**Background**

Children of 3 to 8 like to copy a drawing that grows stroke by stroke. We need a talking table-top robot that recognises a picture card, names the picture and draws it on A4 paper with an ordinary felt pen while the child follows. It is for use indoors at home and in nurseries. We plan 30,000 a year.

**Goals**

- Draw within a field of at least 80 x 80 mm in front of the robot.
- Draw at 25 mm/s or more in any direction, in steps no coarser than 0.25 mm.
- Take round felt pens 6 to 10 mm thick, and hexagonal ones of 6.6 mm across flats, weighing up to 10 g.
- Recognise each of 70 printed cards, 47.5 x 72 x 0.5 mm.
- Speak, with a volume that the child can set, and start from one large button on top that works wherever it is pressed.
- Run for 3 hours on a charge, and charge from a household 5 V supply by USB-C (plug grip up to 12.35 x 6.5 mm).
- The drawing arm comes off for storage. A child puts it back without tools, and only the right way.

**Constraints**

- Body without the arm: at most 165 mm across, and 175 mm high with a card in place.
- Mass at most 600 g.
- It survives a 100 N slap on top, being picked up by its arm, and falls from a play table.
- When a hand blocks it, the pen end pushes with no more than 2 N.
- EN 71-1 and EN 62115 apply. No small piece may come loose.
- The maker is a toy firm with plastics moulding, printing, packing and assembly lines. Its suppliers offer pressed, turned, die-cast and wire parts, textiles, rubber, motors, bearings and electronics.

---

## What the field and the child ask

I put the centre line of the body at the origin, with the front toward -y. The field runs from x -30 to 50 and from y -88 to -168. The pen must then reach from 88 to √(50² + 168²) = 175 mm.

The loads:

- **Slap:** 100 N on the button.
- **Lifting by the arm:** I estimate 485 g and take 5.3 N, the weight of 540 g.
- **Fall:** I allow 100 g on loose masses, about 50 N for a 48 g cell.

## Keeping motors and wires off the arm

| Choice | Options | Decision |
|---|---|---|
| Arm | Motor at the elbow; rails over the paper; parallelogram with both motors in the body | Parallelogram. An elbow motor of 34 g at 110 mm adds up to 0.034 x 9.81 x 110 = 37 N mm to a pen lift, and its lead must cross a joint that the child pulls apart. Rails longer than 80 mm hide the drawing. |
| Pen lift | Actuator at the pen; raise the works straight; tilt them | Tilt. The first needs a wire on the arm. With the second, 0.1 mm of play in a 30 mm guide becomes 0.6 mm at 175 mm. |
| Arm coupling | Snap fit; cone drawn in by magnets | Cone. Play of 0.1 mm over a 7.5 mm seat moves the first joint, 42 mm further out, by 0.6 mm. |
| Supply | Two AA rechargeables; one 18650 lithium cell | Lithium. Two AA cells hold about 2.4 V x 2 Ah = 4.8 Wh, or 1.6 h at 3 W. The 18650 holds 3.7 x 2.6 = 9.6 Wh. |

The front crank is 110 mm, the rear one 100 mm and the forearm 110 mm. Reach is 2 x 110 x sin(half the angle between the cranks). From 39 to 136° that gives 73 to 204 mm. The field needs -61 to 2° of the front crank and 6 to 69° of the rear one. They have -75 to 20° and 5 to 88°.

## Two cranks on one axis

Two geared steppers face each other, one under the deck of a drum and one on its lid. At 4,096 half steps a turn, one step is 2π x 110 / 4,096 = 0.17 mm. Each crank's hub runs in a 17 x 23 x 4 ball bearing, so the arm does not hang on the motor shaft alone.

One degree of gear play would be 1.9 mm at the pen. A spring between the cranks' tails therefore holds both gear trains on one flank. It gives 11 to 15 N mm over the field, against a pen drag of 0.3 N x 0.27 x 110 = 9 N mm.

| Drive | Needed | Rated |
|---|---|---|
| Each crank | 9 drag + 15 spring + 2 bearings = 26 N mm | 34 N mm |
| Lift cam | 1.3 N x (4 throw + 0.25 x 8.5 friction) = 8 N mm | 17 N mm |

There are no encoders. Each crank stalls gently on a stop and the controller counts from there.

## Rocking the drum to lift the pen

The drum rocks on two 3 mm pins, 36 mm above the table. The pen hangs 3.5 mm clear when raised. At the field's near edge it touches after about 2.3°. The controller goes 0.8° further, so that the arm's own give sets the pen force. The cam allows 4.1°: 4 x (1 - cos 78°) = 3.2 mm at a radius of 44.6 mm.

A tension spring in front of the pins pulls with 2.4 N at 14 mm, or 34 N mm. With an estimated 24 N mm from the arm's weight at worst, the cam carries 58 / 44.6 = 1.3 N. The spring has to beat the arm's weight where that lies behind the pins. The roofs of the drum's pin holes are V-shaped and seat without play.

## Joints that do not nod

With 0.15 mm of play over 8.4 mm, a plain plastic journal lets the pen nod by 0.15 / 8.4 x 110 = 2 mm, over half the lift. Each of the three free joints gets two 6 x 10 x 3 ball bearings, a washer-head screw and a pressed cap.

The arm plugs on by a cone of 5° a side. Both keys point up, so an arm cannot go on turned over. The two magnet pairs have opposite polarity, so the arms cannot be swapped. The magnets are moulded in behind a lip.

At x = 42 the crank's stub carries 5.3 x (110 - 42) = 360 N mm. Its grooved 8 x 5 section has a modulus of 28 mm³, which gives 13 MPa.

The pen collar has a 10.8 mm bore with a flat that leaves 10.2 mm, and an M3 thumbscrew. A plain screw could be turned right out, which would also free its nut. This one is drilled across its tip for a slotted spring pin, 1 x 4 mm, that can't pass the nut. The pin's back lies 1.7 mm behind the tip and the nut 6.6 mm from the bore's axis. The tip thus draws back to 6.6 - 1.7 = 4.9 mm, just behind the flat at 4.8 mm, and a 10 mm pen still goes in. A hard twist of 0.34 N m loads the pin with about 0.34 / (0.2 x 0.003) = 570 N; it is rated at 700 N in double shear.

## Card, voice and button

The card stands on a ledge at the front. A small camera with two lamps reads its back through a window in a black hood. A 36 mm speaker sounds through a grille at the back.

The button cap, 57 mm across, rests on a spring in the middle of the top, so it can rock. It lands on a tube after 1.9 mm in the middle, or on a ring after 3.2 mm at the rim. The switch takes none of the slap.

## Pieces and how they are made

At 30,000 a year the plastic pieces are moulded, except the flat window and the foam pads. That asks for walls near 2 mm, draft, and few slides.

| Pieces | Material | Process |
|---|---|---|
| Base, shell, slot bezel, cap, eye mount, eye ring | ABS | Moulded; slides for the openings of base and shell |
| Head frame, chassis, drum, lid, hood, speaker clamp, cell cover, volume knob | ABS | Moulded; slides for the chassis's and drum's cross holes |
| Front arm, rear arm, coupler, long link, joint caps | ABS | Moulded, rods slotted underneath; arms over their magnets |
| Clamp knob | ABS | Moulded over its screw |
| Cranks, lift cam | Acetal | Moulded for low friction and press fits; cranks over their magnets |
| Eye lens | Acrylic | Moulded |
| Reader window, card, cell pads | PC, card, foam | Die-cut |
| Three springs | Spring steel | Coiled |
| Three boards | FR4 | Etched and soldered |

Bought: three steppers, cell, camera, speaker, switches, potentiometer, connectors, bearings, magnets, pins, screws, a nut, ties, feet and the pen.

## Leads that must survive opening

The port board in the base has the USB-C socket, charger, fuse, power switch and volume control. The main board hangs in the head. The crank motors' leads flex with the drum's tilt. They, the lift motor's lead and the supply lead are tied to two posts on the closed side, with slack beside the drum. These four plug in while the head lies next to the base. The three motor plugs are alike, so they get one, two and three dots of ink, and the main board gets the same dots printed beside their sockets; they aren't in the model yet.

## Order of assembly and service

1. Press bearings into drum and lid, add the motors, press on the cranks and hang their spring on the front one. Close the drum and hook on the spring's other end through the gap in its wall.
2. Fit lift motor, cam and spring to the chassis, then pin the drum.
3. Put pads, cell, strap and port board into the base. Thread the bezel over the cranks and lower the works in.
4. Build the head in the shell, plug the leads and close the body with three screws from below.
5. Put nut and thumbscrew into the long link and drive the pin through the screw's tip. Plug on the two arms, join the links to them and clamp the pen.

For service, three screws open the body. The cell lies under the works, so the two ties are cut and four screws taken out before the strap's two screws free it.

## Check against the brief

- **Volume, 30,000 a year:** met by moulding and standard bought parts.
- **Field 80 x 80:** met; all corners lie within both cranks' ranges, the tightest by 1°.
- **Speed:** met; 110 x 0.349 rad/s x sin 47° = 28 mm/s in the worst direction.
- **Step:** met, 0.17 mm.
- **Pens 6 to 10 mm:** met by the clamp. A 10 g pen adds at most 0.1 N x 204 = 20 N mm to the lift, whose cam then needs 11 of its 17 N mm. The pen force, estimated at 0.2 to 0.3 N, is to be tested.
- **Cards:** the slot is 1.2 mm for 0.5 mm board; recognition is to be tested.
- **Voice and volume:** provided; loudness to be tested.
- **Button anywhere:** met by travel; the switch needs 1.0 mm in the middle and 1.9 mm at the rim.
- **3 hours:** not shown. 9.6 Wh / 3 W = 3.2 h, less what the low-voltage cut-off leaves in the cell. With all motors on, the rails take 5 x 0.6 + 3.3 x 0.15 = 3.5 W before losses and speech, or 2.7 h. Idle coils must be switched off or the cell be larger; the average draw is to be measured.
- **USB-C:** met, opening 12.8 x 7 mm.
- **Arm on one way, no tools:** met.
- **Size:** met, 134 mm front to back over eye and volume knob, about 150 mm over the bare crank plugs when they are swung fully apart, 155 mm high with a card.
- **Mass:** 485 g estimated; to be weighed.
- **Slap:** 100 N / 25 mm² = 4 MPa in the tube; the frame's plate is to be tested.
- **Picked up by the arm:** 13 MPa in the stub; coupling and drum are to be tested.
- **Blocked pen:** met sideways, (40 stall + 8 spring) N mm / (110 x cos 68°) = 1.2 N at full reach. Upward it is open: near its dead centre the cam can give 20 / (0.25 x 8.5) = 9.4 N, or (9.4 x 44.6 - 58) / 88 = 4 N at the field's near edge. Either the arm's give is shown to keep this under 2 N, or a spring must go between cam and drum; the push is then to be tested.
- **Falls, EN 71-1, EN 62115:** to be tested, the pressed joint caps first.
- **No loose small pieces:** open at the pen clamp. The cross pin keeps screw and nut on the collar, with 700 N against 570 N, but a hard twist inward presses the nut with the same 570 N on only 1.5 mm of plastic. Until that wall is thickened or the knob made to slip first, the collar is for light finger tightening. The pin's own hold in the screw is to be tested, like the joint caps, magnets and glued feet.

Trade-offs I accept:


- At full tilt the front stub clears the slot by about 0.6 mm.
- At full reach the coupler passes about 2 mm from the body.
- Steps lost to a child's hand go unnoticed until the next homing.
- Only their dots keep the three motor plugs from being swapped.

design.py (build123d, millimetres) builds the pieces and their assembly, and ends with product, the parts list, where each made piece names the folder of its shop programs. Its other words: bodies: what moves as one, the first standing still; joins: how the copies of a body hold; joints: a tree, each at 0 in the pose drawn; after: joints that move first; holds_by: the pair that keeps a setting, or hand, or load; loose: taken away before the rest moves; stops: copies that meet at the end of a range; loops: pins that close a linkage; followers: pushed along until they touch; springs: their two ends; cables: drawn only; order: each copy with the way it comes from, and how far; show: about six seconds of the product at work; in_place: wound, tied or threaded where it sits; yearly: how many are made in a year; spec: the ratings, loads, sizes and flows of such a product; turn: leaves its place by turning; drives: what moves each axis; tools: tool points with their payload. Part 1 of 3:

FILE: design.py
"""A talking toy that reads picture cards and draws them with a felt pen.

Two geared steppers on the centre line swing a parallelogram; a third rocks their drum to lift the pen.
The eye looks along -y, the arm's slot is centred on +x. Pieces of the body have their origin on the centre line at the table.
"""

import functools
import math

from build123d import *


# ---- Mouldings and their screws
WALL = 2.0
RIB = 1.4
DRAFT = 1.0
DEEP_DRAFT = 0.6  # long posts, bores and ribs
SHALLOW = 3.0  # faces up to this depth need no draft
LEAD_IN, ROOT_R = 0.4, 0.6
BOSS_D, PILOT_D, CLEAR_D = 5.5, 2.1, 2.9  # for 2.6 tapping screws
SCREW_D, SCREW_L, LONG_SCREW_L = 2.6, 8, 12
MOTOR_SCREW_D, MOTOR_SCREW_L, MOTOR_PILOT_D, MOTOR_BOSS_D = 2.9, 6.5, 2.3, 6.0
WELL_D, PILOT_DEPTH, POST_CORE_D = 5.8, 8.0, 2.8
BOARD_T, BOARD_HOLE_D = 1.6, 2.7
PRESS, PLUG_PRESS, SHAFT_PRESS = 0.08, 0.04, 0.1  # interference on the diameter or width
CRUSH_R, CRUSH_PRESS, SEAT_PLAY = 0.4, 0.16, 0.06  # moulded seats of bearings and caps have play, and grip by straight ribs that give

# ---- Base and shell
SEAM_R, SEAM_Z, SEAM_WALL = 62.5, 57.0, 2.2
LIP_T, LIP_H, LIP_PLAY = 1.0, 2.0, 0.15
SOLE_R, SOLE_Z, FLOOR_Z = 54.0, 1.0, 2.9
BELLY_R, BELLY_Z = 61.6, 38.0
SHOULDER_R, SHOULDER_Z = 58.4, 138.0
CREST_R, CREST_Z = 47.0, 144.4
COLLAR_FOOT_R, COLLAR_FOOT_Z, COLLAR_R, COLLAR_Z = 32.8, 143.4, 30.8, 147.8
CEILING_Z = 141.4
SLOT_HALF, SLOT_END_X, BEZEL_HALF, BEZEL_R = 7.6, 2.0, 10.0, 57.0
BEZEL_DRAFT, BEZEL_FLANGE, BEZEL_PLAY, BEZEL_ROUND = 0.55, 1.5, 0.1, 0.3
BEZEL_FLANGE_R, BEZEL_PAD_X = 59.1, 59.6
POST_R, POST_ANGLES, POST_D, POST_Z = 45, (130, 180, 230), 8.8, 60.0  # where the body is screwed shut
FOOT_R, FOOT_ANGLES, FOOT_D, FOOT_T = 45, (20, 110, 200, 290), 10, 1.5
GRILLE_HOLE_D, GRILLE_PITCH, GRILLE_RINGS = 2.0, 4.5, 3
BUMPER_GAP, BUMPER_T, BUMPER_Y, BUMPER_Z = 1.2, 2.1, 5.0, 45.0  # ribs that catch the drum in a fall

# ---- Cap
CAP_R, CAP_EDGE_Z, CAP_CROWN, CAP_ROUND = 28.4, 151.4, 0.8, 3.2
CAP_FLANGE_R, CAP_FLANGE_Z, CAP_FLANGE_T = 30.4, 144.0, 1.4
CAP_PLAY, CAP_SEAT_Z = 0.3, 149.6
CAP_TRAVEL, CAP_RIM_TRAVEL = 1.9, 3.2  # pressed off its middle, it rocks on the far edge of its flange; the switch needs 1.0 in the middle, 1.9 at the rim
STEM_D, STEM_WEB, STEM_ROOM = 3.9, 1.1, 6.2
CAP_SPRING = dict(wire=0.7, outer=10.5, active_coils=6, free_length=22)

# ---- Eye: sizes along z count from the face that the card lies on
EYE_Y, EYE_Z, EYE_LEAN = -63.8, 103.4, 2.0
RING_D, EAR_SPAN, EAR_H, RING_T = 49.4, 58.4, 14.6, 2.3
LENS_D, LENS_FLANGE_D, LENS_FLANGE_T, LENS_CROWN = 22.6, 26.0, 1.2, 1.0
CARD_W, CARD_H, CARD_T, CARD_ROUND, CARD_LEDGE = 47.5, 72.0, 0.5, 5.0, -20.0
CARD_SLOT, CARD_PLAY = 1.2, 0.3
PEG_D, PEG_L, PEGS = 2.0, 2.8, ((-26.4, 0), (26.4, 0), (0, -22))
EYE_SCREW_X, EYE_SCREW_Z = 18.0, -2.4
MOUNT_PEG_D, MOUNT_PEG_Z, MOUNT_PEGS = 2.4, -6.2, ((0, -18), (0, 18))
NOSE_D, NOSE_SEAT, NOSE_KEY_W, NOSE_KEY_H, APERTURE_D = 24.0, 1.0, 2.0, 1.3, 21.0
WINDOW_D, WINDOW_T, WINDOW_Z, BAFFLE_T = 20.0, 1.0, -23.9, 1.8
LENS_BARREL_D, LAMP_PITCH, LAMP_HOLE_D = 6.4, 14.0, 4.8
HOOD_FLANGE_Z, CAMERA_Z = -12.0, -29.0
CAMERA_SIZE = (42.0, 26.0, 1.0)

FRONT_CRANK, REAR_CRANK, FOREARM = 110.0, 100.0, 110.0
FRONT_ANGLE, REAR_ANGLE = -31.0, 66.5
FRONT_RANGE, REAR_RANGE, OPENING = (-75, 20), (5, 88), (39, 136)  # the last is the angle between the cranks
ARM_Z, LINK_Z, COUPLER_Z = 54.5, 56.5, 59.8  # heights of the rods' axes
MIDDLE_SEAM_Z, REAR_SEAM_Z = 55.0, 57.8  # where the bosses of a joint meet
ROD_D, ARM_ROOT_D, ARM_TIP_D, FRONT_ARM_DROP = 8.3, 10.2, 7.4, 1.7
ROD_CORE_W, ROD_ROOF, ROD_CELL, NECK = 2.2, 3.8, 24, 9.8  # slots under the rods, which end so far from each joint's axis
JOINT_D, JOINT_WALL, CUP_H, HEAD_H, JOINT_GAP = 16.6, 1.6, 7.8, 6.6, 0.25
PIVOT_BEARING = dict(bore=6.0, inner=7.2, outer=10.0, lip=8.9, width=3.0)  # MR106ZZ, two in each joint
PIVOT_BEARING_Z, SLEEVE_D, PIVOT_HEAD_D = (-5.4, 0.0), 12.4, 7.0  # from the seam
JOINT_CAP_T, JOINT_CAP_SUNK = 1.0, 0.2
SOCKET_X, SOCKET_STEP_X, SOCKET_END_X, SOCKET_D, SOCKET_NECK_D, RIDGE_W = 68.0, 74.0, 81.5, 15.0, 13.6, 4.0
PLUG_D, PLUG_L, PLUG_TAPER, PLUG_DRAW, KEY_W, KEY_H = 9.0, 7.5, 5.0, 0.15, 2.6, 1.0  # cone and key both seat, PLUG_DRAW short of the floor
MAGNET_D, MAGNET_BORE, MAGNET_T, MAGNET_LIP, MAGNET_STEP_D = 6.0, 2.0, 6.0, 1.0, 4.4  # stepped, and moulded in behind a lip
STUB_W, STUB_H, STUB_GROOVE_W, STUB_GROOVE_H = 8.0, 5.0, 1.6, 0.9
HUB_D, HUB_T, HUB_GAP, KEEL_X = 20.0, 3.0, 4.2, (24, 42)  # the hubs lie HUB_GAP apart; each stub fills that level
CRANK_BEARING = dict(bore=17.0, inner=18.7, outer=23.0, lip=21.3, width=4.0)  # 6703ZZ
TAIL_R, TAIL_SKEW, TAIL_ROOT_W, HOOK_POST_D, HOOK_POST_H, HOOK_LIP_T = 22.0, 6, 8.0, 2.2, 2.9, 0.9

# ---- Pen and clamp
CLAMP_D, CLAMP_BORE, CLAMP_H = 13.6, 10.8, 9.4
BLOCK_W, BLOCK_FROM, BLOCK_TO, BLOCK_BLEND = 11.0, 4.8, 10.6, 5.0
NUT_AF, NUT_T, NUT_FACE = 5.5, 2.4, 9.0  # ISO 4032 M3
THUMB_D, THUMB_L, THUMB_HEAD_T = 3.0, 12.0, 2.0  # ISO 4017 M3x12
CROSS_PIN_D, CROSS_PIN_L, CROSS_PIN_BACK = 1.0, 4.0, 1.2  # through the thumbscrew, so far behind its tip; it can't pass the nut
KNOB_D, KNOB_T, KNOB_SKIN, KNOB_FLUTES = 11.0, 4.6, 1.1, 20
PEN_AF, PEN_L, PEN_NOSE, PEN_END, PEN_LIFT = 6.6, 137.5, 19.0, 7.0, 3.5

# ---- Steppers: 28BYJ-48
MOTOR_D, MOTOR_L, MOTOR_OFFSET, MOTOR_HOLES, EAR_T = 28.0, 19.0, 8.0, 35.0, 0.8
MOTOR_PILOT, MOTOR_LEAD_X, MOTOR_LEAD_Z = 9.0, 25.0, -14.0
MOTOR_FLOOR = 1.7  # of the cup that a crank motor stands on
SHAFT_D, SHAFT_AF, SHAFT_L, SHAFT_FLAT_L = 5.0, 3.0, 10.0, 6.0
MOTOR_GAP, FRONT_MOTOR_ANGLE, REAR_MOTOR_ANGLE = 10.5, 155, 180  # each crank motor's face from the top of its hub, and the way its lead points

# ---- Drum, which carries both cranks, and its lift
DRUM_R, DRUM_BACK_R, DRUM_CHORD_X = 52.0, 37.0, -20.0
DECK_Z, DECK_ROUND, SKIRT_Z, LID_T, LID_RIM = 51.0, 0.8, 42.0, 1.6, 2.6
STOP_R, STOP_ANGLES, STOP_D, STOP_COLLAR_D = 30.0, (-89, 104.6, 187), 6.0, 8.8
HOME_PEG_R, HOME_PEG_D, HOME_PEG_H = 15.0, 3.2, 2.2
PIVOT_Z, PIN_D, PIN_L, PIN_HEAD_D = 36.0, 3.0, 10.0, 5.2
LUG_X, LUG_T, LUG_R, LUG_SPREAD, CHEEK_X, CHEEK_T = 29.0, 3.4, 4.0, 14, 32.15, 3.7
LIFT_Y, LIFT_Z, CAM_R, CAM_THROW, CAM_T, CAM_TURN = -37.0, 33.0, 8.5, 4.0, 3.6, 78
FOLLOWER_Y, CAM_STOP_X, CAM_STOP_D = -44.6, -9.6, 3.2
CHASSIS_Z, CHASSIS_BOSS_H = 5.4, 6.4
CHASSIS_SCREWS, CHASSIS_PEGS = ((-27, -9), (27, -9), (-14, -27), (14, -27)), ((-16, -7), (16, -7))
# Both tension springs are close-wound, and their lengths are without the hooks. The bias spring, between the cranks' tails, holds both gear trains on one flank
# against the pen's drag. The pen spring, between chassis and drum, presses the pen down even where the arm's weight lies behind the tilt pins.
BIAS_SPRING = dict(wire=0.25, outer=3.2, active_coils=40, free_length=11, initial_tension=0.25)
PEN_SPRING = dict(wire=0.3, outer=3.2, active_coils=44, free_length=13.8, initial_tension=0.3)
PEN_SPRING_AT, HOOK_BAR_W = (-22, -14), 1.4

# ---- Cell and port board
CELL_D, CELL_L, CELL_X, CELL_Y, CELL_Z = 18.6, 69.0, -28.0, 18.0, 13.5
BAY_D, BAY_END_GAP, BAY_WALL, BAY_WALL_Z, BAY_GUSSET = 19.4, 1.4, 1.6, 17.5, 9.0  # takes protected 18650 packs of 18.4 to 19 x 68 to 70
PAD_SIZE, PAD_ROUND = (12.0, 10.0, 2.0), 1.0
COVER_W, COVER_T, COVER_SCREW = 10.0, 1.8, 14.2
PORT_Z, PORT_HALF, PORT_FRONT, PORT_R = 26.0, 22.0, 27.0, 57.5
PORT_HOLES = ((-17.5, 31), (-2, 45.5))
USB_AT, SWITCH_AT, VOLUME_AT = (-1, 54.6), (-15.5, 50.8), (13, 48)
PORT_SOCKET_AT, CELL_SOCKET_AT, LAMP_X = (-15, 42), (15, 35), -8.6
USB_AXIS, SWITCH_AXIS, VOLUME_AXIS, LAMP_AXIS, SWITCH_TRAVEL = 1.6, 2.4, 6.5, 7.6, 2.0  # heights over the board
USB_OPENING = (12.8, 7.0, 0.6)  # USB Type-C: the grip of a plug is 12.35 x 6.5 at most
VOLUME_KNOB_D, VOLUME_KNOB_L, VOLUME_KNOB_Y, VOLUME_FLANGE = 11.0, 12.0, 53.5, 0.8
VOLUME_SHAFT_D, VOLUME_SHAFT_FLAT, VOLUME_SHAFT_L = 6.0, 1.5, 6.0

# ---- Head frame and what hangs on it
FRAME_R, FRAME_Z, FRAME_WINDOW_R, FRAME_WINDOW_D, CAP_STOP_R = 51.0, 130.0, 19.5, 13.0, 28.4
FRAME_SCREW_R, FRAME_SCREW_ANGLES = 40, (20, 110, 200, 290)
LEG_D, LEG_TIP_D, LEG_TIP_L, LEG_SOCKET = 8.0, 6.4, 7.0, 1.5
MAIN_AT, MAIN_Z, MAIN_SIZE, MAIN_HOLE_PITCH = (5, 1), 108.0, (78, 50), (68, 42)
MOTOR_SOCKETS = ((-34, 9, 90), (-34, -9, 90), (-21, 20, 0))  # rear crank, front crank, lift: x, y, turn on the board
POWER_SOCKET, SPEAKER_SOCKET, BUTTON_SOCKET, CAMERA_SOCKET = (-2, -20.5, 0), (10, -20.5, 0), (35, 0, 90), (-2, 17.5, 180)
BUTTON_Z, BUTTON_SIZE, BUTTON_HOLE_X, BUTTON_LEAD_AT, BUTTON_LEAD_PITCH = 114.8, (30, 20), 11.0, (0, -7.4), 3.6
PUSH_BODY, PUSH_H, PUSH_TRAVEL = (9.8, 9.2, 8.5), 13.0, 2.5  # C&K PVA2 OA H5; it switches at 1.5
PUSH_PRELOAD = 0.5  # the cap holds it so far in at rest, and takes it to 2.4
TIE_Z, TIE_W, TIE_T, BUNDLE_R, TIE_ANGLES = 50.0, 2.5, 1.0, 1.4, POST_ANGLES[::2]
SPEAKER_D, SPEAKER_RIM, SPEAKER_Y, CLAMP_WALL = 36.0, 3.0, 48.4, 1.6
SPEAKER_SCREW_X, SPEAKER_SCREW_Y, SPEAKER_LIP, DUCT_GAP = 24.0, 45.6, 1.8, 0.15
XH = dict(pitch=2.5, end=2.45, back=2.35, front=3.4, height=7.0, mated=9.8)  # JST XH
PH = dict(pitch=2.0, end=1.95, back=1.7, front=2.8, height=6.0, mated=8.0)  # JST PH
PH_SIDE_REACH = 6.25


def polar(r, angle, z=0.0):
    return Vector(r * math.cos(math.radians(angle)), r * math.sin(math.radians(angle)), z)


def lean(height, angle=DRAFT):
    """What a drafted face gains over that height."""
    return abs(height) * math.tan(math.radians(angle))


def ring_of(r, angles):
    return [tuple(polar(r, a))[:2] for a in angles]


# ---- Places that follow from the sizes
TIE_R = POST_D / 2 + lean(POST_Z + LEG_SOCKET - TIE_Z + TIE_W / 2, DEEP_DRAFT)
STEM_TIP = BUTTON_Z + BOARD_T + PUSH_H - PUSH_PRELOAD
LINK_ANGLE = REAR_ANGLE - 180
P1, P2 = polar(FRONT_CRANK, FRONT_ANGLE), polar(REAR_CRANK, REAR_ANGLE)
P3 = P1 + P2
PEN_SHIFT = math.sqrt((CLAMP_BORE / 2) ** 2 - PEN_AF**2 / 12) - PEN_AF / 2  # the screw presses two of its edges on the bore
EYE = Location((0, EYE_Y, EYE_Z), (90 - EYE_LEAN, 0, 0))
LIFT_MOTOR = Location((0, LIFT_Y, LIFT_Z), (90 + DEEP_DRAFT, 0, -90))  # it lies on a drafted wall
POSTS, FEET = ring_of(POST_R, POST_ANGLES), ring_of(FOOT_R, FOOT_ANGLES)
STOPS, FRAME_SCREWS = ring_of(STOP_R, STOP_ANGLES), ring_of(FRAME_SCREW_R, FRAME_SCREW_ANGLES)
REAR_HUB_Z, LID_Z = ARM_Z + HUB_GAP, 2 * ARM_Z + HUB_GAP - DECK_Z
JOURNAL_TOP = PIVOT_BEARING_Z[1] + PIVOT_BEARING["width"]
STUB_END_X, ARM_ROOT_X, ARM_TIP_BACK = SOCKET_X - 0.4, SOCKET_END_X - 1, JOINT_D / 2 - JOINT_WALL
TAILS = [polar(-TAIL_R, a, ARM_Z + HUB_GAP / 2) for a in (FRONT_ANGLE - TAIL_SKEW, REAR_ANGLE + TAIL_SKEW)]
COVER_X, BAY_Z = CELL_X + CELL_L / 2, CELL_Z - (BAY_D - CELL_D) / 2
BAY_ENDS = ((CELL_X - BAY_END_GAP, -1), (CELL_X + CELL_L + BAY_END_GAP, 1))
PIN_SEAT_X = CHEEK_X + CHEEK_T - lean(PIVOT_Z - CHASSIS_Z - WALL, DEEP_DRAFT)
COVER_SCREWS = [(COVER_X, CELL_Y + s * COVER_SCREW) for s in (-1, 1)]
EYE_SCREWS = [(s * EYE_SCREW_X, 0) for s in (-1, 1)]
BUTTON_HOLES = [(s * BUTTON_HOLE_X, 0) for s in (-1, 1)]
SPEAKER_SCREWS = [(s * SPEAKER_SCREW_X, SPEAKER_SCREW_Y) for s in (-1, 1)]
MAIN_HOLES = [(i * MAIN_HOLE_PITCH[0] / 2, j * MAIN_HOLE_PITCH[1] / 2) for i in (-1, 1) for j in (-1, 1)]
MAIN_POSTS = [(MAIN_AT[0] + x, MAIN_AT[1] + y) for x, y in MAIN_HOLES]
SPEAKER_Z = FRAME_Z - SPEAKER_D / 2
PORT_TOP = PORT_Z + BOARD_T
DECK_UNDER, FRAME_TOP = DECK_Z - WALL, FRAME_Z + WALL
CAM_TOP, CAM_FACE = LIFT_Z + CAM_THROW + CAM_R - lean(LIFT_Y - FOLLOWER_Y - 1, DEEP_DRAFT), LIFT_Y - FOLLOWER_Y - CAM_T / 2
CAP_SPRING_L, PEN_SPRING_L, BIAS_SPRING_L = CAP_SEAT_Z - FRAME_TOP, DECK_UNDER - CHASSIS_Z - WALL, (TAILS[1] - TAILS[0]).length - HOOK_POST_D
UP = (Align.CENTER, Align.CENTER, Align.MIN)
DOWN = (Align.CENTER, Align.CENTER, Align.MAX)
CUT, KEEP, ALONE = Mode.SUBTRACT, Mode.INTERSECT, Mode.PRIVATE


# ======================================================================== features that many pieces have


def outline(points, plane=Plane.XY):
    """A closed sketch through (u, v) or (u, v, corner radius)."""
    with BuildSketch() as sketch:
        Polygon(*[p[:2] for p in points], align=None)
        for u, v, r in (p for p in points if len(p) == 3):
            fillet(sketch.vertices().sort_by_distance((u, v, 0))[0], r)
    return plane * sketch.sketch


def turned(points, at=(0, 0), mode=Mode.ADD):
    """Revolves an (r, z) outline about the upright through at."""
    return revolve(outline(points, Plane.XZ.shift_origin((at[0], 0, 0)).offset(-at[1])), Axis((*at, 0), (0, 0, 1)), mode=mode)


def pillars(places, d, root, tip, draft=DEEP_DRAFT, mode=Mode.ADD):
    """Upright posts or cored holes, d across at the height tip and wider toward root."""
    radii = (d / 2 + lean(tip - root, draft), d / 2)
    with Locations(*[(x, y, min(root, tip)) for x, y in places]):
        if draft:
            Cone(*(radii if tip > root else radii[::-1]), abs(tip - root), align=UP, mode=mode)
        else:
            Cylinder(d / 2, abs(tip - root), align=UP, mode=mode)


def holes(places, d, mouth, floor, lead_in=LEAD_IN):
    """Cored holes with a chamfered mouth. Deep ones have draft, and are d across at the depth SHALLOW."""
    depth, way = abs(floor - mouth), math.copysign(1, floor - mouth)
    slope = lean(1, DEEP_DRAFT) if depth > SHALLOW else 0
    wide, narrow = d / 2 + slope * (SHALLOW - lead_in), d / 2 - slope * (depth - SHALLOW)
    for at in places:
        edge = [(wide + lead_in, mouth), (wide, mouth + way * lead_in)] if lead_in else [(wide, mouth)]
        turned([(0, mouth), *edge, (narrow, floor), (0, floor)], at, CUT)


def block(x0, x1, y0, y1, root, tip, draft=DEEP_DRAFT, mode=Mode.ADD):
    """An upright rib or pocket, of that plan at the height root and narrower toward tip."""
    x0, x1, y0, y1 = *sorted((x0, x1)), *sorted((y0, y1))
    return prism([(x0, y0), (x1, y0), (x1, y1), (x0, y1)], root, tip, draft, mode)


def prism(points, root, tip, draft=DEEP_DRAFT, mode=Mode.ADD):
    return drawn(outline(points), root, tip, draft, mode)


def drawn(plan, root, tip, draft=DEEP_DRAFT, mode=Mode.ADD):
    """Extrudes a plan from the height root to tip, with draft."""
    way = Vector(0, 0, math.copysign(1, tip - root))
    faces = [f if f.normal_at().dot(way) > 0 else -f for f in (Pos(0, 0, root) * plan).faces()]
    return extrude(faces, abs(tip - root), taper=draft, mode=mode)


def rib(angle, r0, r1, root, tip):
    """An upright rib along a radius."""
    drawn(Rot(0, 0, angle) * outline([(r0, -RIB / 2), (r1, -RIB / 2), (r1, RIB / 2), (r0, RIB / 2)]), root, tip)


def crush_ribs(at, d, root, tip):
    """Ribs with a lead-in at the height tip, that grip a bore of d or, if d is negative, a ring that is so wide outside."""
    way = math.copysign(1, tip - root)
    with Locations(Location((*at, tip - way * LEAD_IN), (90 - 90 * way, 0, 0))):
        with PolarLocations(abs((d + CRUSH_PRESS) / 2 - CRUSH_R), 12 if abs(d) > 12 else 8, 7.5):
            Cylinder(CRUSH_R, abs(tip - root) - LEAD_IN, align=DOWN)
            Cone(CRUSH_R, CRUSH_R / 3, LEAD_IN, align=UP)


def blend_roots(builder, z):
    """Rounds the roots of the posts and ribs that stand free on the floor at that height."""
    roots = []
    for floor in builder.faces().filter_by(Plane.XY).filter_by_position(Axis.Z, z - 0.01, z + 0.01):
        for wire in floor.inner_wires():
            if builder.part.distance_to(wire @ 0 + floor.normal_at() * ROOT_R) < ROOT_R / 2:
                roots += wire.edges()
    fillet(roots, ROOT_R)


def across(points, y0, y1, mode=Mode.ADD):
    """Extrudes an (x, z) outline from y0 to y1."""
    return extrude(outline(points, Plane.XZ.offset(-y0)), y1 - y0, dir=(0, 1, 0), mode=mode)


def along(points, x0, x1, mode=Mode.ADD):
    """Extrudes a (y, z) outline from x0 to x1."""
    return extrude(outline(points, Plane.YZ.offset(x0)), x1 - x0, dir=(1, 0, 0), mode=mode)


def flatted(d, flats):
    """The section of a stepper's shaft."""
    with BuildSketch() as section:
        Circle(d / 2)
        Rectangle(d + 1, flats, mode=KEEP)
    return section.sketch


def shaft_seat(mouth, floor):
    """A press fit on the flats of a stepper's shaft, which enters along +z by a lead-in."""
    drawn(flatted(SHAFT_D - SHAFT_PRESS, SHAFT_AF - SHAFT_PRESS), mouth, floor, 0, CUT)
    drawn(flatted(SHAFT_D, SHAFT_AF + 1), mouth, mouth + 1, 30, CUT)


def d_section(d, flat):
    with BuildSketch() as section:
        Circle(d / 2)
        with Locations((0, flat)):
            Rectangle(d + 1, d, align=(Align.CENTER, Align.MIN), mode=CUT)
    return section.sketch


# ======================================================================== the body's skin


@functools.cache
def bowl(seam_wall=0.0, wall=0.0):
    """The solid form of the base, or the room that lies so far inside it."""
    top, belly, sole = (SEAM_R - seam_wall, SEAM_Z), (BELLY_R - wall, BELLY_Z), (SOLE_R - wall * 0.7, SOLE_Z + wall)
    with BuildPart() as form:
        with BuildSketch(Plane.XZ) as section:
            with BuildLine():
                side = Line(top, belly)
                TangentArc(belly, sole, tangent=side % 1)
                Polyline(sole, (0, sole[1]), (0, SEAM_Z), top)
            make_face()
            fillet(section.vertices().sort_by_distance((*sole, 0))[0], 1.0)
        revolve(axis=Axis.Z)
    return form.part


def base_room():
    return bowl(SEAM_WALL, FLOOR_Z - SOLE_Z)


@functools.cache
def dome():
    """The solid form of the shell: cone, bevelled shoulder, crest, shallow dish and collar."""
    with BuildPart() as form:
        turned([(0, SEAM_Z), (SEAM_R, SEAM_Z), (SHOULDER_R, SHOULDER_Z, 3.0), (CREST_R, CREST_Z, 1.5),
                (COLLAR_FOOT_R, COLLAR_FOOT_Z, 0.5), (COLLAR_R, COLLAR_Z, 0.8), (0, COLLAR_Z)])
    return form.part


@functools.cache
def shell_room():
    """The room inside the shell, up to the seat of the cap's flange."""
    recess = CAP_FLANGE_R + CAP_PLAY
    with BuildPart() as form:
        turned([(0, SEAM_Z), (SEAM_R - SEAM_WALL, SEAM_Z), (SHOULDER_R - WALL + 0.2, SHOULDER_Z - 1.2, 1.5), (CREST_R - 0.5, CREST_Z - WALL),
                (recess + 0.1, CEILING_Z), (recess, CAP_FLANGE_Z), (0, CAP_FLANGE_Z)])
    return form.part


@functools.cache
def slot_form(half, draft):
    """The slot right through the body: round at its end, about half high on each side of the seam, and opening toward +x by draft."""
    slope, far = math.tan(math.radians(draft)), SEAM_R + 60
    near = half - slope * SEAM_R / 2
    with BuildPart() as form:
        with BuildSketch(Plane.XZ.shift_origin((SLOT_END_X, 0, 0))):
            with BuildLine():
                Polyline((0, SEAM_Z + near), (far, SEAM_Z + near + slope * far), (far, SEAM_Z - near - slope * far), (0, SEAM_Z - near))
                ThreePointArc((0, SEAM_Z - near), (-near, SEAM_Z), (0, SEAM_Z + near))
            make_face()
        extrude(amount=far, both=True)
    return form.part


def notch():
    return slot_form(BEZEL_HALF + BEZEL_PLAY, -BEZEL_DRAFT)


def port_openings():
    """Outlines (x, z) of the holes for USB-C plug, power switch, charge lamp and volume knob."""
    with BuildSketch() as openings:
        with Locations((USB_AT[0], PORT_TOP + USB_AXIS)):
            RectangleRounded(*USB_OPENING)
        with Locations((SWITCH_AT[0], PORT_TOP + SWITCH_AXIS)):
            RectangleRounded(SWITCH_TRAVEL + 3.0, 3.0, 0.5)
        with Locations((LAMP_X, PORT_TOP + LAMP_AXIS)):
            Circle(1.0)
        with Locations((VOLUME_AT[0], PORT_TOP + VOLUME_AXIS)):
            Circle(VOLUME_KNOB_D / 2 + 0.3)
    return openings.sketch


def make_base():
    inside, sunk = SEAM_R - SEAM_WALL, FLOOR_Z - 1
    with BuildPart() as ribs:
        # Bumpers for the drum: one through the middle post, two under the slot
        back = lean(BUMPER_Z - sunk, DEEP_DRAFT) - BUMPER_GAP
        block(-SEAM_R - 2, back - DRUM_BACK_R, -BUMPER_T / 2, BUMPER_T / 2, sunk, BUMPER_Z + 2)
        for y in (-BUMPER_Y, BUMPER_Y):
            block(DRUM_R - back - 0.2, SEAM_R + 2, y - BUMPER_T / 2, y + BUMPER_T / 2, sunk, BUMPER_Z)
        # End walls of the cell's bay, each with two gussets
        for x, way in BAY_ENDS:
            block(x - way * 0.1, x + way * BAY_WALL, CELL_Y - PAD_SIZE[0] / 2 - 0.3, CELL_Y + PAD_SIZE[0] / 2 + 0.3, sunk, BAY_WALL_Z)
            for y in (CELL_Y - 4, CELL_Y + 4):
                with BuildPart(mode=ALONE) as gusset:
                    across([(x + way, sunk), (x + way * (BAY_WALL + BAY_GUSSET + 1), sunk), (x + way, BAY_WALL_Z - 0.5)], y - RIB, y + RIB)
                    block(-SEAM_R, SEAM_R, y - RIB / 2 - 0.1, y + RIB / 2 + 0.1, sunk, BAY_WALL_Z, mode=KEEP)
                add(gusset.part)
        add(bowl(1.0, 1.0), mode=KEEP)
    with BuildPart() as base:
        add(bowl())
        add(base_room(), mode=CUT)
        add(ribs.part)
        # Lip of the lap joint, and the notch for the bezel
        turned([(inside, SEAM_Z), (inside + LIP_T, SEAM_Z), (inside + LIP_T - 0.1, SEAM_Z + LIP_H), (inside + 0.04, SEAM_Z + LIP_H)])
        add(notch(), mode=CUT)
        # Hollow posts with a socket for each leg of the head frame; the screws go up their wells
        pillars(POSTS, POST_D, sunk, POST_Z + LEG_SOCKET)
        pillars(POSTS, WELL_D, SOLE_Z, POST_Z - WALL, mode=CUT)
        holes(POSTS, LEG_TIP_D + 0.2, POST_Z + LEG_SOCKET, POST_Z, 0.3)
        holes(POSTS, CLEAR_D, POST_Z, POST_Z - WALL, 0)
        # Seats and pegs for the chassis
        pillars(CHASSIS_SCREWS, WELL_D + 2 * RIB + 0.4, sunk, CHASSIS_Z, DRAFT)
        pillars(CHASSIS_SCREWS, WELL_D, SOLE_Z, CHASSIS_Z - 1.6, DRAFT, CUT)
        holes(CHASSIS_SCREWS, CLEAR_D, CHASSIS_Z, SOLE_Z, 0)
        for at in CHASSIS_PEGS:
            turned([(0, sunk), (1.55, sunk), (1.45, CHASSIS_Z + WALL), (1.0, CHASSIS_Z + WALL + 1), (0, CHASSIS_Z + WALL + 1)], at)
        # Saddles for the cell, and bosses for its cover
        for x in (COVER_X - CELL_L / 4, COVER_X + CELL_L / 4):
            block(x - RIB / 2, x + RIB / 2, CELL_Y - COVER_SCREW + 2, CELL_Y + COVER_SCREW - 2, sunk, CELL_Z - 3)
        with Locations(Plane.YZ.offset(CELL_X) * Pos(CELL_Y, BAY_Z)):
            Cylinder(BAY_D / 2, CELL_L, align=UP, mode=CUT)
        pillars(COVER_SCREWS, BOSS_D, sunk, CELL_Z)
        holes(COVER_SCREWS, PILOT_D, CELL_Z, FLOOR_Z)
        # Posts and openings for the port board
        pillars(PORT_HOLES, BOSS_D, sunk, PORT_Z)
        holes(PORT_HOLES, PILOT_D, PORT_Z, PORT_Z - PILOT_DEPTH)
        pillars(PORT_HOLES, POST_CORE_D, SOLE_Z, PORT_Z - PILOT_DEPTH - 1.2, mode=CUT)
        extrude(Plane.XZ.offset(-PORT_R + 6) * port_openings(), 15, dir=(0, 1, 0), mode=CUT)
        # Recesses for the feet
        holes(FEET, FOOT_D + 0.6, SOLE_Z, FOOT_T, 0)
        blend_roots(base, FLOOR_Z)
    return base.part


def make_shell():
    rebate = SEAM_R - SEAM_WALL + LIP_T + LIP_PLAY
    with BuildPart() as shell:
        add(dome())
        add(shell_room(), mode=CUT)
        pillars([(0, 0)], 2 * (CAP_R + CAP_PLAY), CAP_FLANGE_Z - 1, COLLAR_Z, DRAFT, CUT)
        # Rebate of the lap joint, and the notch for the bezel
        turned([(0, SEAM_Z), (rebate, SEAM_Z), (rebate - 0.1, SEAM_Z + LIP_H + 0.2), (0, SEAM_Z + LIP_H + 0.2)], mode=CUT)
        add(notch(), mode=CUT)
        # Bosses for the head frame
        pillars(FRAME_SCREWS, BOSS_D, CEILING_Z + 1.2, FRAME_TOP)
        holes(FRAME_SCREWS, PILOT_D, FRAME_TOP, CEILING_Z + 0.6)
        # Keyed hole for the camera hood's nose, and holes for the eye mount's pegs and screws
        with BuildSketch(Plane.XZ.offset(SEAM_R - 12)):
            with Locations((0, (EYE * Pos(0, 0, -5)).position.Z)):
                Circle(NOSE_D / 2 + 0.2)
                with Locations((0, NOSE_D / 2)):
                    Rectangle(NOSE_KEY_W + 0.2, 2 * (NOSE_KEY_H + 0.3))
                with Locations(*MOUNT_PEGS):
                    Circle(MOUNT_PEG_D / 2 + 0.1)
                with Locations(*EYE_SCREWS):
                    Circle(CLEAR_D / 2 + 0.1)
        extrude(amount=14, mode=CUT)
        # Speaker grille
        with BuildSketch(Plane.XZ.offset(12 - SEAM_R)):
            with Locations((0, SPEAKER_Z)):
                Circle(GRILLE_HOLE_D / 2)
                for k in range(1, GRILLE_RINGS + 1):
                    with PolarLocations(k * GRILLE_PITCH, 6 * k):
                        Circle(GRILLE_HOLE_D / 2)
        extrude(amount=-14, mode=CUT)
    return shell.part


@functools.cache
def bezel_room():
    """What lies inside the bezel; its ends run on straight so that the core draws out along -x."""
    far = SEAM_R + 60
    with BuildPart() as form:
        with BuildSketch():
            with BuildLine():
                ThreePointArc((0, -BEZEL_R), (BEZEL_R, 0), (0, BEZEL_R))
                Polyline((0, BEZEL_R), (-far, BEZEL_R + lean(far)), (-far, -BEZEL_R - lean(far)), (0, -BEZEL_R))
            make_face()
        extrude(amount=2 * SEAM_Z)
    return form.part


def make_bezel():
    with BuildPart() as flange:  # lies behind the walls of base and shell, and bears on them with a pad in its middle
        pillars([(0, 0)], 2 * BEZEL_FLANGE_R, 0, 2 * SEAM_Z, 0)
        block(BEZEL_R, BEZEL_PAD_X, -3, 3, 0, 2 * SEAM_Z, 0)
        add(slot_form(BEZEL_HALF + BEZEL_FLANGE, -BEZEL_DRAFT), mode=KEEP)
    with BuildPart() as bezel:
        high = BEZEL_HALF + 1
        turned([(0, SEAM_Z - high), (SEAM_R - 0.2, SEAM_Z - high), (SEAM_R + 0.05, SEAM_Z), (SEAM_R - 0.4, SEAM_Z + high), (0, SEAM_Z + high)])
        add(slot_form(BEZEL_HALF, -BEZEL_DRAFT), mode=KEEP)
        add(flange.part)
        add(bezel_room(), mode=CUT)
        add(slot_form(SLOT_HALF, BEZEL_DRAFT), mode=CUT)
        fillet([e for e in bezel.edges(Select.NEW) if math.hypot(*tuple(e @ 0.5)[:2]) > SEAM_R - 1], BEZEL_ROUND)
    return bezel.part


def make_cap():
    under, rim, spring_r = CAP_FLANGE_Z - CAP_FLANGE_T, CAP_R - 0.15, CAP_SPRING["outer"] / 2
    with BuildPart() as cap:
        with BuildSketch(Plane.XZ) as section:
            with BuildLine():
                TangentArc((0, CAP_EDGE_Z + CAP_CROWN), (rim, CAP_EDGE_Z), tangent=(1, 0))
                Polyline((rim, CAP_EDGE_Z), (CAP_R, CAP_FLANGE_Z), (CAP_FLANGE_R, CAP_FLANGE_Z), (CAP_FLANGE_R, under), (CAP_R - WALL, under),
                         (rim - WALL, CAP_SEAT_Z), (0, CAP_SEAT_Z), (0, CAP_EDGE_Z + CAP_CROWN))
            make_face()
            fillet(section.vertices().sort_by_distance((rim, CAP_EDGE_Z, 0))[0], CAP_ROUND)
            fillet(section.vertices().sort_by_distance((rim - WALL, CAP_SEAT_Z, 0))[0], CAP_ROUND - WALL)
        revolve(axis=Axis.Z)
        # Fluted stem that presses the switch, and a ring round the spring
        tip = STEM_TIP
        turned([(0, tip), (STEM_D / 2 - LEAD_IN, tip), (STEM_D / 2, tip + LEAD_IN), (STEM_D / 2 + lean(CAP_SEAT_Z - tip, DEEP_DRAFT), CAP_SEAT_Z), (0, CAP_SEAT_Z)])
        for i, j in ((1, 1), (1, -1), (-1, 1), (-1, -1)):
            block(i * STEM_WEB / 2, i * STEM_D, j * STEM_WEB / 2, j * STEM_D, tip, CAP_SEAT_Z, mode=CUT)
        turned([(spring_r + 0.2, CAP_SEAT_Z), (spring_r + 0.4, CAP_SEAT_Z - 2), (spring_r + 1.4, CAP_SEAT_Z - 2), (spring_r + 1.5, CAP_SEAT_Z)])
    return cap.part


# ======================================================================== the eye


def eye_plan(inset=0.0):
    with BuildSketch() as plan:
        Circle(RING_D / 2 - inset)
        RectangleRounded(EAR_SPAN - 2 * inset, EAR_H - 2 * inset, 0.6)
    return plan.sketch


def make_eye_mount():
    """Stands on the shell, to whose cone its back is shaped; the card lies on its face, between the ears and on a ledge."""
    deep, land = -15.0, CARD_W / 2 + CARD_PLAY
    with BuildPart() as mount:
        drawn(eye_plan(-lean(CARD_SLOT - deep, DEEP_DRAFT)), deep, CARD_SLOT)
        drawn(eye_plan(1.2), deep, -WALL, mode=CUT)
        # Bosses with sunk screws, and the ring that centres the camera hood
        pillars(EYE_SCREWS, 7.4, -1, deep)
        pillars([(0, 0)], NOSE_D + 3, -1, -WALL - NOSE_SEAT, DRAFT)
        add(EYE.inverse() * dome(), mode=CUT)
        holes([(0, 0)], NOSE_D + 0.2, -WALL - NOSE_SEAT, -WALL, 0.3)
        # Pegs that locate it in the shell
        for at in MOUNT_PEGS:
            turned([(0, -1), (MOUNT_PEG_D / 2 + 0.03, -1), (MOUNT_PEG_D / 2 - 0.03, MOUNT_PEG_Z + LEAD_IN), (MOUNT_PEG_D / 2 - LEAD_IN, MOUNT_PEG_Z), (0, MOUNT_PEG_Z)], at)
        prism([(-land, CARD_LEDGE), (land, CARD_LEDGE), (land, RING_D), (-land, RING_D)], 0, 2 * CARD_SLOT, 0, CUT)
        holes([(0, 0)], APERTURE_D, 0, -WALL, 0)
        holes(EYE_SCREWS, 5.2, 0, EYE_SCREW_Z, 0)
        holes(EYE_SCREWS, CLEAR_D + 0.15, deep + 4, EYE_SCREW_Z, 0)
        holes(PEGS, PEG_D + 0.1, CARD_SLOT, -WALL, 0.3)
    return mount.part


def make_eye_ring():
    """The plate in front of the card; z = 0 is its back."""
    with BuildPart() as ring:
        drawn(eye_plan(), 0, RING_T, 0)
        fillet(ring.edges().group_by(Axis.Z)[-1], 0.5)
        turned([(0, 0), (LENS_FLANGE_D / 2 + 0.1, 0), (LENS_FLANGE_D / 2 + 0.1, LENS_FLANGE_T), (LENS_D / 2 + 0.05, LENS_FLANGE_T),
                (LENS_D / 2 + 0.05, LENS_FLANGE_T + 0.4), (LENS_D / 2 + 1.2, RING_T), (0, RING_T)], mode=CUT)
        for at in PEGS:
            turned([(0, 0), (PEG_D / 2, 0), (PEG_D / 2, 0.3 - PEG_L), (PEG_D / 2 - 0.3, -PEG_L), (0, -PEG_L)], at)
    return ring.part


def make_eye_lens():
    edge = LENS_FLANGE_T + 0.3
    with BuildPart() as lens:
        with BuildSketch(Plane.XZ):
            with BuildLine():
                TangentArc((0, edge + LENS_CROWN), (LENS_D / 2, edge), tangent=(1, 0))
                Polyline((LENS_D / 2, edge), (LENS_D / 2, LENS_FLANGE_T), (LENS_FLANGE_D / 2, LENS_FLANGE_T), (LENS_FLANGE_D / 2, 0), (0, 0), (0, edge + LENS_CROWN))
            make_face()
        revolve(axis=Axis.Z)
    return lens.part


def make_window():
    with BuildPart() as window:
        Cylinder(WINDOW_D / 2, WINDOW_T, align=UP)
    return window.part


def make_hood():
    """Keeps stray light from the camera, and takes the eye mount's screws. The window lies on a baffle between lens and lamps, so that it can't mirror them."""
    nose, back, r = -WALL - 0.1, HOOD_FLANGE_Z - WALL, NOSE_D / 2
    with BuildPart() as hood:
        pillars(EYE_SCREWS, BOSS_D, HOOD_FLANGE_Z, -4)
        add(EYE.inverse() * shell_room(), mode=KEEP)
        with BuildSketch(Plane.XY.offset(back)):
            SlotOverall(2 * EYE_SCREW_X + 8, 9)
            Circle(r + 2)
        extrude(amount=WALL)
        # Nose with its key, and the tube to the camera
        turned([(0, back), (r + lean(nose - back, DEEP_DRAFT), back), (r, nose - 0.3), (r - 0.3, nose), (0, nose)])
        block(-NOSE_KEY_W / 2 - 0.08, NOSE_KEY_W / 2 + 0.08, r - 1, r + NOSE_KEY_H, HOOD_FLANGE_Z, -4.4)
        pillars([(0, 0)], NOSE_D - 0.4, back, CAMERA_Z)
        pillars(EYE_SCREWS, BOSS_D, back, CAMERA_Z)
        # Bore on both sides of the baffle, and its holes for lens and lamps
        pillars([(0, 0)], WINDOW_D + 0.3, nose, WINDOW_Z, mode=CUT)
        pillars([(0, 0)], WINDOW_D + 0.6, CAMERA_Z, WINDOW_Z - BAFFLE_T, mode=CUT)
        holes([(0, 0)], LENS_BARREL_D + 0.2, WINDOW_Z - BAFFLE_T, WINDOW_Z, 0.3)
        holes([(s * LAMP_PITCH / 2, 0) for s in (-1, 1)], LAMP_HOLE_D, WINDOW_Z - BAFFLE_T, WINDOW_Z, 0)
        holes(EYE_SCREWS, PILOT_D, CAMERA_Z, back - 3)
        holes(EYE_SCREWS, PILOT_D, -6, back - 3)
    return hood.part


def make_card():
    with BuildPart() as card:
        with BuildSketch():
            RectangleRounded(CARD_W, CARD_H, CARD_ROUND)
        extrude(amount=CARD_T)
    return card.part


# ======================================================================== the arm; z = 0 is the axis of each link's rod


def rod(x0, x1):
    revolve(outline([(x0, 0), (x1, 0), (x1, ROD_D / 2), (x0, ROD_D / 2)]), Axis.X)


def cored(x0, x1, crests=(ROD_D / 2, ROD_D / 2)):
    """A narrow slot under a rod, with cross ribs; its roof follows the rod's crest, which lies at those heights over x0 and x1."""
    count = max(round((x1 - x0) / ROD_CELL), 1)
    step, half = (x1 - x0 + RIB) / count, ROD_CORE_W / 2
    with BuildPart(mode=ALONE) as slot:
        for k in range(count):
            a, b = x0 + k * step, x0 + (k + 1) * step - RIB
            prism([(a, -half, 0.6), (b, -half, 0.6), (b, half, 0.6), (a, half, 0.6)], -ARM_ROOT_D / 2 - 0.6, max(crests), DRAFT)
        across([(x0, crests[0] - ROD_ROOF), (x1, crests[1] - ROD_ROOF), (x1, ROD_D), (x0, ROD_D)], -ROD_D, ROD_D, CUT)
    add(slot.part, mode=CUT)


def barrel(r, z, waist=0.0):
    """A point on the side of a boss that has draft both ways from the height waist."""
    return (r - lean(z - waist, DEEP_DRAFT), z)


def swing_room(x, face, up, folds):
    """Cuts a rod back, beyond the face of its boss, for the other boss, and for the other rod where it lies at the angles folds."""
    with BuildSketch() as room:
        with Locations((x, 0)):
            Circle(JOINT_D / 2 + JOINT_GAP)
            for angle in folds:
                Rectangle(JOINT_D, ROD_D + 2 * JOINT_GAP, angle, align=(Align.MIN, Align.CENTER))
    drawn(room.sketch, face, face + up * ROD_D, 0, CUT)
    pillars([(x, 0)], JOINT_D - JOINT_WALL, -ROD_D, ROD_D, 0, CUT)


def cup(x, seam, folds, waist=0.0):
    """Lower half of a joint: a cup with the post for the bearings' inner rings."""
    r, floor, seat, top = JOINT_D / 2, seam - CUP_H + JOINT_WALL, seam + PIVOT_BEARING_Z[0], seam + JOURNAL_TOP
    post, shoulder = PIVOT_BEARING["bore"] / 2, PIVOT_BEARING["inner"] / 2 - 0.05
    tip = post - lean(top - seat, DEEP_DRAFT)
    swing_room(x, seam, 1, folds)
    turned([(0, seam - CUP_H), (*barrel(r, seam - CUP_H, waist), 0.6), (r, waist), barrel(r, seam, waist), (r - JOINT_WALL, seam), (r - JOINT_WALL - 0.1, floor),
            (shoulder + 0.1, floor), (shoulder, seat), (post, seat), (tip, top - 0.3), (tip - 0.3, top), (0, top)], (x, 0))
    crush_ribs((x, 0), PIVOT_BEARING["bore"], seat, top - 0.35)
    holes([(x, 0)], PILOT_D, top, floor, 0.3)


def head(x, seam, folds):
    """Upper half of a joint: a sleeve with a bearing seat at each end, and a recess for the screw and its cap."""
    r, inner, seat, lip = JOINT_D / 2, JOINT_D / 2 - JOINT_WALL, (PIVOT_BEARING["outer"] + SEAT_PLAY) / 2, PIVOT_BEARING["lip"] / 2 + 0.05
    rim, web, top = seam + JOINT_GAP, seam + JOURNAL_TOP, seam + HEAD_H
    foot, upper = (seam + z for z in PIVOT_BEARING_Z)
    lower = foot + PIVOT_BEARING["width"]
    swing_room(x, rim, -1, folds)
    turned([barrel(r, rim), (r, 0), (*barrel(r, top), 0.6), (inner + 0.12, top), (inner, top - 1.3), (inner, web), (seat + 0.3, web), (seat + 0.03, web - 0.3), (seat, upper),
            (lip, upper), (lip + 0.05, lower), (seat, lower), (seat + 0.03, foot + 0.3), (seat + 0.3, foot), (SLEEVE_D / 2, foot), (SLEEVE_D / 2 + 0.1, rim)], (x, 0))
    for root, tip in ((upper, web - 0.35), (lower, foot + 0.35)):
        crush_ribs((x, 0), -PIVOT_BEARING["outer"], root, tip)


def coupling(x0, x1, z=0.0, up=1, key_room=0.0):
    """The arm coupling from x0 to x1, about the height z: a cone with a wedge key, both of their named size at the socket's mouth."""
    near, far = (math.tan(math.radians(PLUG_TAPER)) * (x - SOCKET_X) for x in (x0, x1))
    with BuildPart(mode=ALONE) as form:
        with Locations(Plane.YZ.offset(x0) * Pos(0, z)):
            Cone(PLUG_D / 2 - near, PLUG_D / 2 - far, x1 - x0, align=UP)
        for x, less in ((x0, near), (x1, far)):
            with BuildSketch(Plane.YZ.offset(x)):
                with Locations((0, z + up * (PLUG_D / 2 - less))):
                    Rectangle(KEY_W - 2 * less, 2 * (KEY_H + key_room))
        loft()
    return form.part


def magnet_place(way, z=0.0):
    """way: 1 in the floor of an arm's socket, -1 in the end of a crank's plug."""
    return Pos(SOCKET_X + PLUG_L + PLUG_DRAW * (way > 0), 0, z) * Rot(0, way * 90, 0)


def magnet_room(way, z=0.0):
    with Locations(magnet_place(way, z)):
        Cylinder(MAGNET_STEP_D / 2, MAGNET_LIP, align=UP, mode=CUT)
        with Locations((0, 0, MAGNET_LIP)):
            Cylinder(MAGNET_D / 2, MAGNET_T - MAGNET_LIP, align=UP, mode=CUT)


def arm(length, seam, folds, drop=0.0):
    """A crank's outer part: stepped socket, tapered rod that falls by drop, and joint cup."""
    with BuildPart() as part:
        for x, z, d in ((ARM_ROOT_X, 0, ARM_ROOT_D), (length - ARM_TIP_BACK, -drop, ARM_TIP_D)):
            with BuildSketch(Plane.YZ.offset(x)):
                with Locations((0, z)):
                    Circle(d / 2)
        loft()
        cup(length, seam, folds, -drop)
        revolve(outline([(SOCKET_X, 0), (SOCKET_END_X, 0), (SOCKET_END_X, SOCKET_NECK_D / 2 - 0.3, 0.6), (SOCKET_STEP_X + 0.1, SOCKET_NECK_D / 2),
                         (SOCKET_STEP_X, SOCKET_D / 2, 0.3), (SOCKET_X, SOCKET_D / 2, 0.4)]), Axis.X)
        # Ridge over the keyway
        for x0, x1, d in ((SOCKET_X + 0.5, SOCKET_STEP_X - 0.4, SOCKET_D), (SOCKET_STEP_X - 1, SOCKET_END_X - 0.7, SOCKET_NECK_D)):
            block(x0, x1, -RIDGE_W / 2, RIDGE_W / 2, PLUG_D / 2 + 0.5, d / 2 + 0.5, 5)
        cored(SOCKET_END_X + 1.4, length - NECK, (ARM_ROOT_D / 2 - 0.3, ARM_TIP_D / 2 - drop + 0.4))
        add(coupling(SOCKET_X, SOCKET_X + PLUG_L + PLUG_DRAW, key_room=0.2), mode=CUT)
        revolve(outline([(SOCKET_X, 0), (SOCKET_X + 1, 0), (SOCKET_X + 1, PLUG_D / 2 - 0.4), (SOCKET_X, PLUG_D / 2 + 0.6)]), Axis.X, mode=CUT)
        magnet_room(1)
    return part.part

def make_front_arm():
    return arm(FRONT_CRANK, MIDDLE_SEAM_Z - ARM_Z, (OPENING[0] - 180, OPENING[1]), FRONT_ARM_DROP)


def make_rear_arm():
    return arm(REAR_CRANK, REAR_SEAM_Z - ARM_Z, (-OPENING[1],))


def make_coupler():
    with BuildPart() as coupler:
        rod(0, FRONT_CRANK)
        head(0, REAR_SEAM_Z - COUPLER_Z, (OPENING[1] - 180,))
        head(FRONT_CRANK, REAR_SEAM_Z - COUPLER_Z, (OPENING[0] - 180,))
        cored(NECK, FRONT_CRANK - NECK)
    return coupler.part


def make_long_link():
    """Origin at the middle joint; the pen clamp lies toward +x, its screw toward +y."""
    half, r = CLAMP_H / 2, CLAMP_D / 2
    slot, corner = NUT_AF / 2 + 0.1, NUT_AF / math.sqrt(3)
    with BuildPart() as link:
        rod(-REAR_CRANK, FOREARM)
        cup(-REAR_CRANK, REAR_SEAM_Z - LINK_Z, (-OPENING[0],))
        head(0, MIDDLE_SEAM_Z - LINK_Z, (-OPENING[0], -OPENING[1]))
        cored(NECK - REAR_CRANK, -NECK)
        cored(NECK, FOREARM - r - 0.2)
        # Pen collar, for pens of 6 to 10, blended into the block for the nut
        with BuildSketch(mode=ALONE) as collar:
            with Locations((FOREARM, 0)):
                Circle(r)
                Rectangle(BLOCK_W, BLOCK_TO, align=(Align.CENTER, Align.MIN))
            fillet(collar.vertices().group_by(Axis.Y)[-1], 0.4)
            fillet(collar.vertices().filter_by_position(Axis.Y, 1, r), BLOCK_BLEND)
        for tip in (-half, half):
            drawn(collar.sketch, 0, tip)
        with BuildPart(mode=ALONE) as bore:
            wide = CLAMP_BORE / 2 + lean(half, DEEP_DRAFT)
            turned([(0, -half), (wide, -half), (CLAMP_BORE / 2, 0), (wide + 0.05, half - 0.3), (wide + 0.3, half), (0, half)], (FOREARM, 0))
            for tip in (-half, half):
                block(FOREARM - r, FOREARM + r, BLOCK_FROM, BLOCK_TO, 0, tip, mode=CUT)
        add(bore.part, mode=CUT)
        # The nut's slot and the screw's hole
        block(FOREARM - slot, FOREARM + slot, NUT_FACE - NUT_T - 0.25, NUT_FACE + 0.05, half, -corner - 0.05, mode=CUT)
        with Locations(Plane.ZX.offset(BLOCK_FROM - 1) * Pos(0, FOREARM)):
            Cylinder(THUMB_D / 2 + 0.15, BLOCK_TO, align=UP, mode=CUT)
        # Gap between bore and nut, open upward, into which the cross pin draws back
        gap = CROSS_PIN_L / 2 + 0.3
        block(FOREARM - gap, FOREARM + gap, BLOCK_FROM - 1, NUT_FACE - NUT_T, half, -gap, mode=CUT)
    return link.part


def make_joint_cap():
    """z = 0 is where its skirt stops on the boss's web."""
    recess, top = JOINT_D / 2 - JOINT_WALL, HEAD_H - JOURNAL_TOP - JOINT_CAP_SUNK
    r = recess - SEAT_PLAY / 2
    with BuildPart() as cap:
        turned([(0, top), (r, top, 0.3), (r - lean(top), 0.3), (r - 0.3, 0), (r - 1.2, 0), (r - 1.3, top - JOINT_CAP_T), (0, top - JOINT_CAP_T)])
        crush_ribs((0, 0), 2 * recess, top - 1.0, 0.35)
    return cap.part


def make_clamp_knob():
    """Moulded round the head of its screw; z = 0 is the head's underside."""
    r, low, high = KNOB_D / 2, -KNOB_SKIN, KNOB_T - KNOB_SKIN
    with BuildPart() as knob:
        turned([(0, low), (r - 0.5, low, 1.2), (r + 0.1, low + KNOB_T / 2, 3), (r - 1.0, high, 1.6), (0, high)])
        with PolarLocations(r + 0.05, KNOB_FLUTES, 180 / KNOB_FLUTES):
            Cylinder(0.5, 3 * KNOB_T, mode=CUT)
        add(make_thumbscrew(), mode=CUT)
    return knob.part


# ======================================================================== the works


def crank(plug_z, up):
    """Hub, tail and stub, ending in the arm's plug at the height plug_z. z = 0 is the top of the hub; its motor lies toward -z."""
    half, end, low = STUB_W / 2, STUB_END_X, HOOK_POST_H + HOOK_LIP_T
    seat, journal = DECK_Z - ARM_Z, (CRANK_BEARING["bore"] - SEAT_PLAY) / 2
    foot, flats, boss = 2.1 - MOTOR_GAP, SHAFT_L - SHAFT_FLAT_L - MOTOR_GAP + 0.2, SHAFT_D / 2 + 1.8
    rim, shoulder, post = seat - CRANK_BEARING["width"], CRANK_BEARING["inner"] / 2 - 0.05, HOOK_POST_D / 2
    with BuildPart() as tail:  # with a post for the bias spring, and a lip over its hook
        prism([(0, -TAIL_ROOT_W / 2), (0, TAIL_ROOT_W / 2), (-TAIL_R, post), (-TAIL_R, -post)], 0, -HUB_T, 0)
        pillars([(-TAIL_R, 0)], HOOK_POST_D, -HUB_T, HOOK_POST_H, 0)
        with BuildSketch(Plane.XY.offset(HOOK_POST_H)):
            with Locations((-TAIL_R - 0.5, 0)):
                SlotCenterToCenter(1, HOOK_POST_D)
        extrude(amount=HOOK_LIP_T)
    with BuildPart() as part:
        # Grooved stub; near the axis it is pointed and low, to pass the other crank
        prism([(4.5, -1), (14, -half), (end + 1, -half), (end + 1, half), (14, half), (4.5, 1)], 0, STUB_H)
        across([(0, low), (HUB_D - 4, low), (HUB_D, STUB_H), (0, STUB_H)], -STUB_W, STUB_W, CUT)
        block(end, end + 2, -STUB_W, STUB_W, 0, STUB_H, 0, CUT)
        # Keel, tail and hub
        prism([(0, -HUB_D / 2 + 1), (KEEL_X[0], -half), (KEEL_X[1], -half), (KEEL_X[1], half), (KEEL_X[0], half), (0, HUB_D / 2 - 1)], 0, -HUB_T, 0)
        across([(KEEL_X[0] + 2, -HUB_T), (KEEL_X[1], 0), (KEEL_X[1], -HUB_T)], -STUB_W, STUB_W, CUT)
        add(tail.part, rotation=(0, 0, -TAIL_SKEW))
        turned([(0, HUB_GAP / 2 - 0.05), (2.2, HUB_GAP / 2 - 0.05), (3, 0), (HUB_D / 2, 0), (HUB_D / 2, -HUB_T), (shoulder, -HUB_T), (shoulder, seat), (journal, seat),
                (journal - lean(seat - rim), rim + LEAD_IN), (journal - LEAD_IN, rim), (journal - 1.6, rim), (journal - 1.7, 0.8 - HUB_T), (boss + 0.1, 0.8 - HUB_T), (boss, foot), (0, foot)])
        crush_ribs((0, 0), CRANK_BEARING["bore"], seat, rim + 0.5)
        holes([(0, 0)], SHAFT_D + 0.1, foot, flats)
        shaft_seat(flats, SHAFT_L - MOTOR_GAP + 0.2)
        cored_keel = (HUB_D / 2 + 1, KEEL_X[1] - 5)
        block(*cored_keel, -ROD_CORE_W / 2, ROD_CORE_W / 2, -HUB_T, 0.9, DRAFT, CUT)
        block(cored_keel[1] - 1, end - 2.5, -STUB_GROOVE_W / 2, STUB_GROOVE_W / 2, -HUB_T, STUB_GROOVE_H, DRAFT, CUT)
        block(HUB_D, end - 1, -STUB_GROOVE_W / 2, STUB_GROOVE_W / 2, STUB_H, STUB_H - STUB_GROOVE_H, 5, CUT)
        # Tapered plug round its magnet
        with BuildPart(mode=ALONE) as plug:
            add(coupling(end, SOCKET_X + PLUG_L, plug_z, up))
            chamfer(plug.edges().group_by(Axis.X)[-1], 0.3)
        add(plug.part)
        if not plug_z:
            with Locations(Plane.YZ.offset(end)):
                Cone(1.0, half - 0.1, 3.4, align=DOWN)
        magnet_room(-1, plug_z)
        with Locations(magnet_place(-1, plug_z)):
            Cylinder(MAGNET_BORE / 2, MAGNET_T + 1.2, align=UP, mode=CUT)
    return part.part


def make_crank():
    return crank(0, 1)


def make_rear_crank():
    """It hangs from the lid, turned over. Its key then points up like the front one's, so the arm goes on one way only."""
    return crank(HUB_GAP, -1)


def drum_plan(inset=0.0):
    """Full behind the slot, and cut back on the closed side, where the body's posts and the leads pass."""
    with BuildSketch() as plan:
        Circle(DRUM_R - inset)
        with Locations((DRUM_CHORD_X + inset, 0)):
            Rectangle(2 * DRUM_R, 2 * DRUM_R, align=(Align.MAX, Align.CENTER), mode=CUT)
        Circle(DRUM_BACK_R - inset)
    return plan.sketch


def motor_ears(angle):
    return [tuple(polar(MOTOR_OFFSET, angle) + polar(s * MOTOR_HOLES / 2, angle + 90))[:2] for s in (-1, 1)]
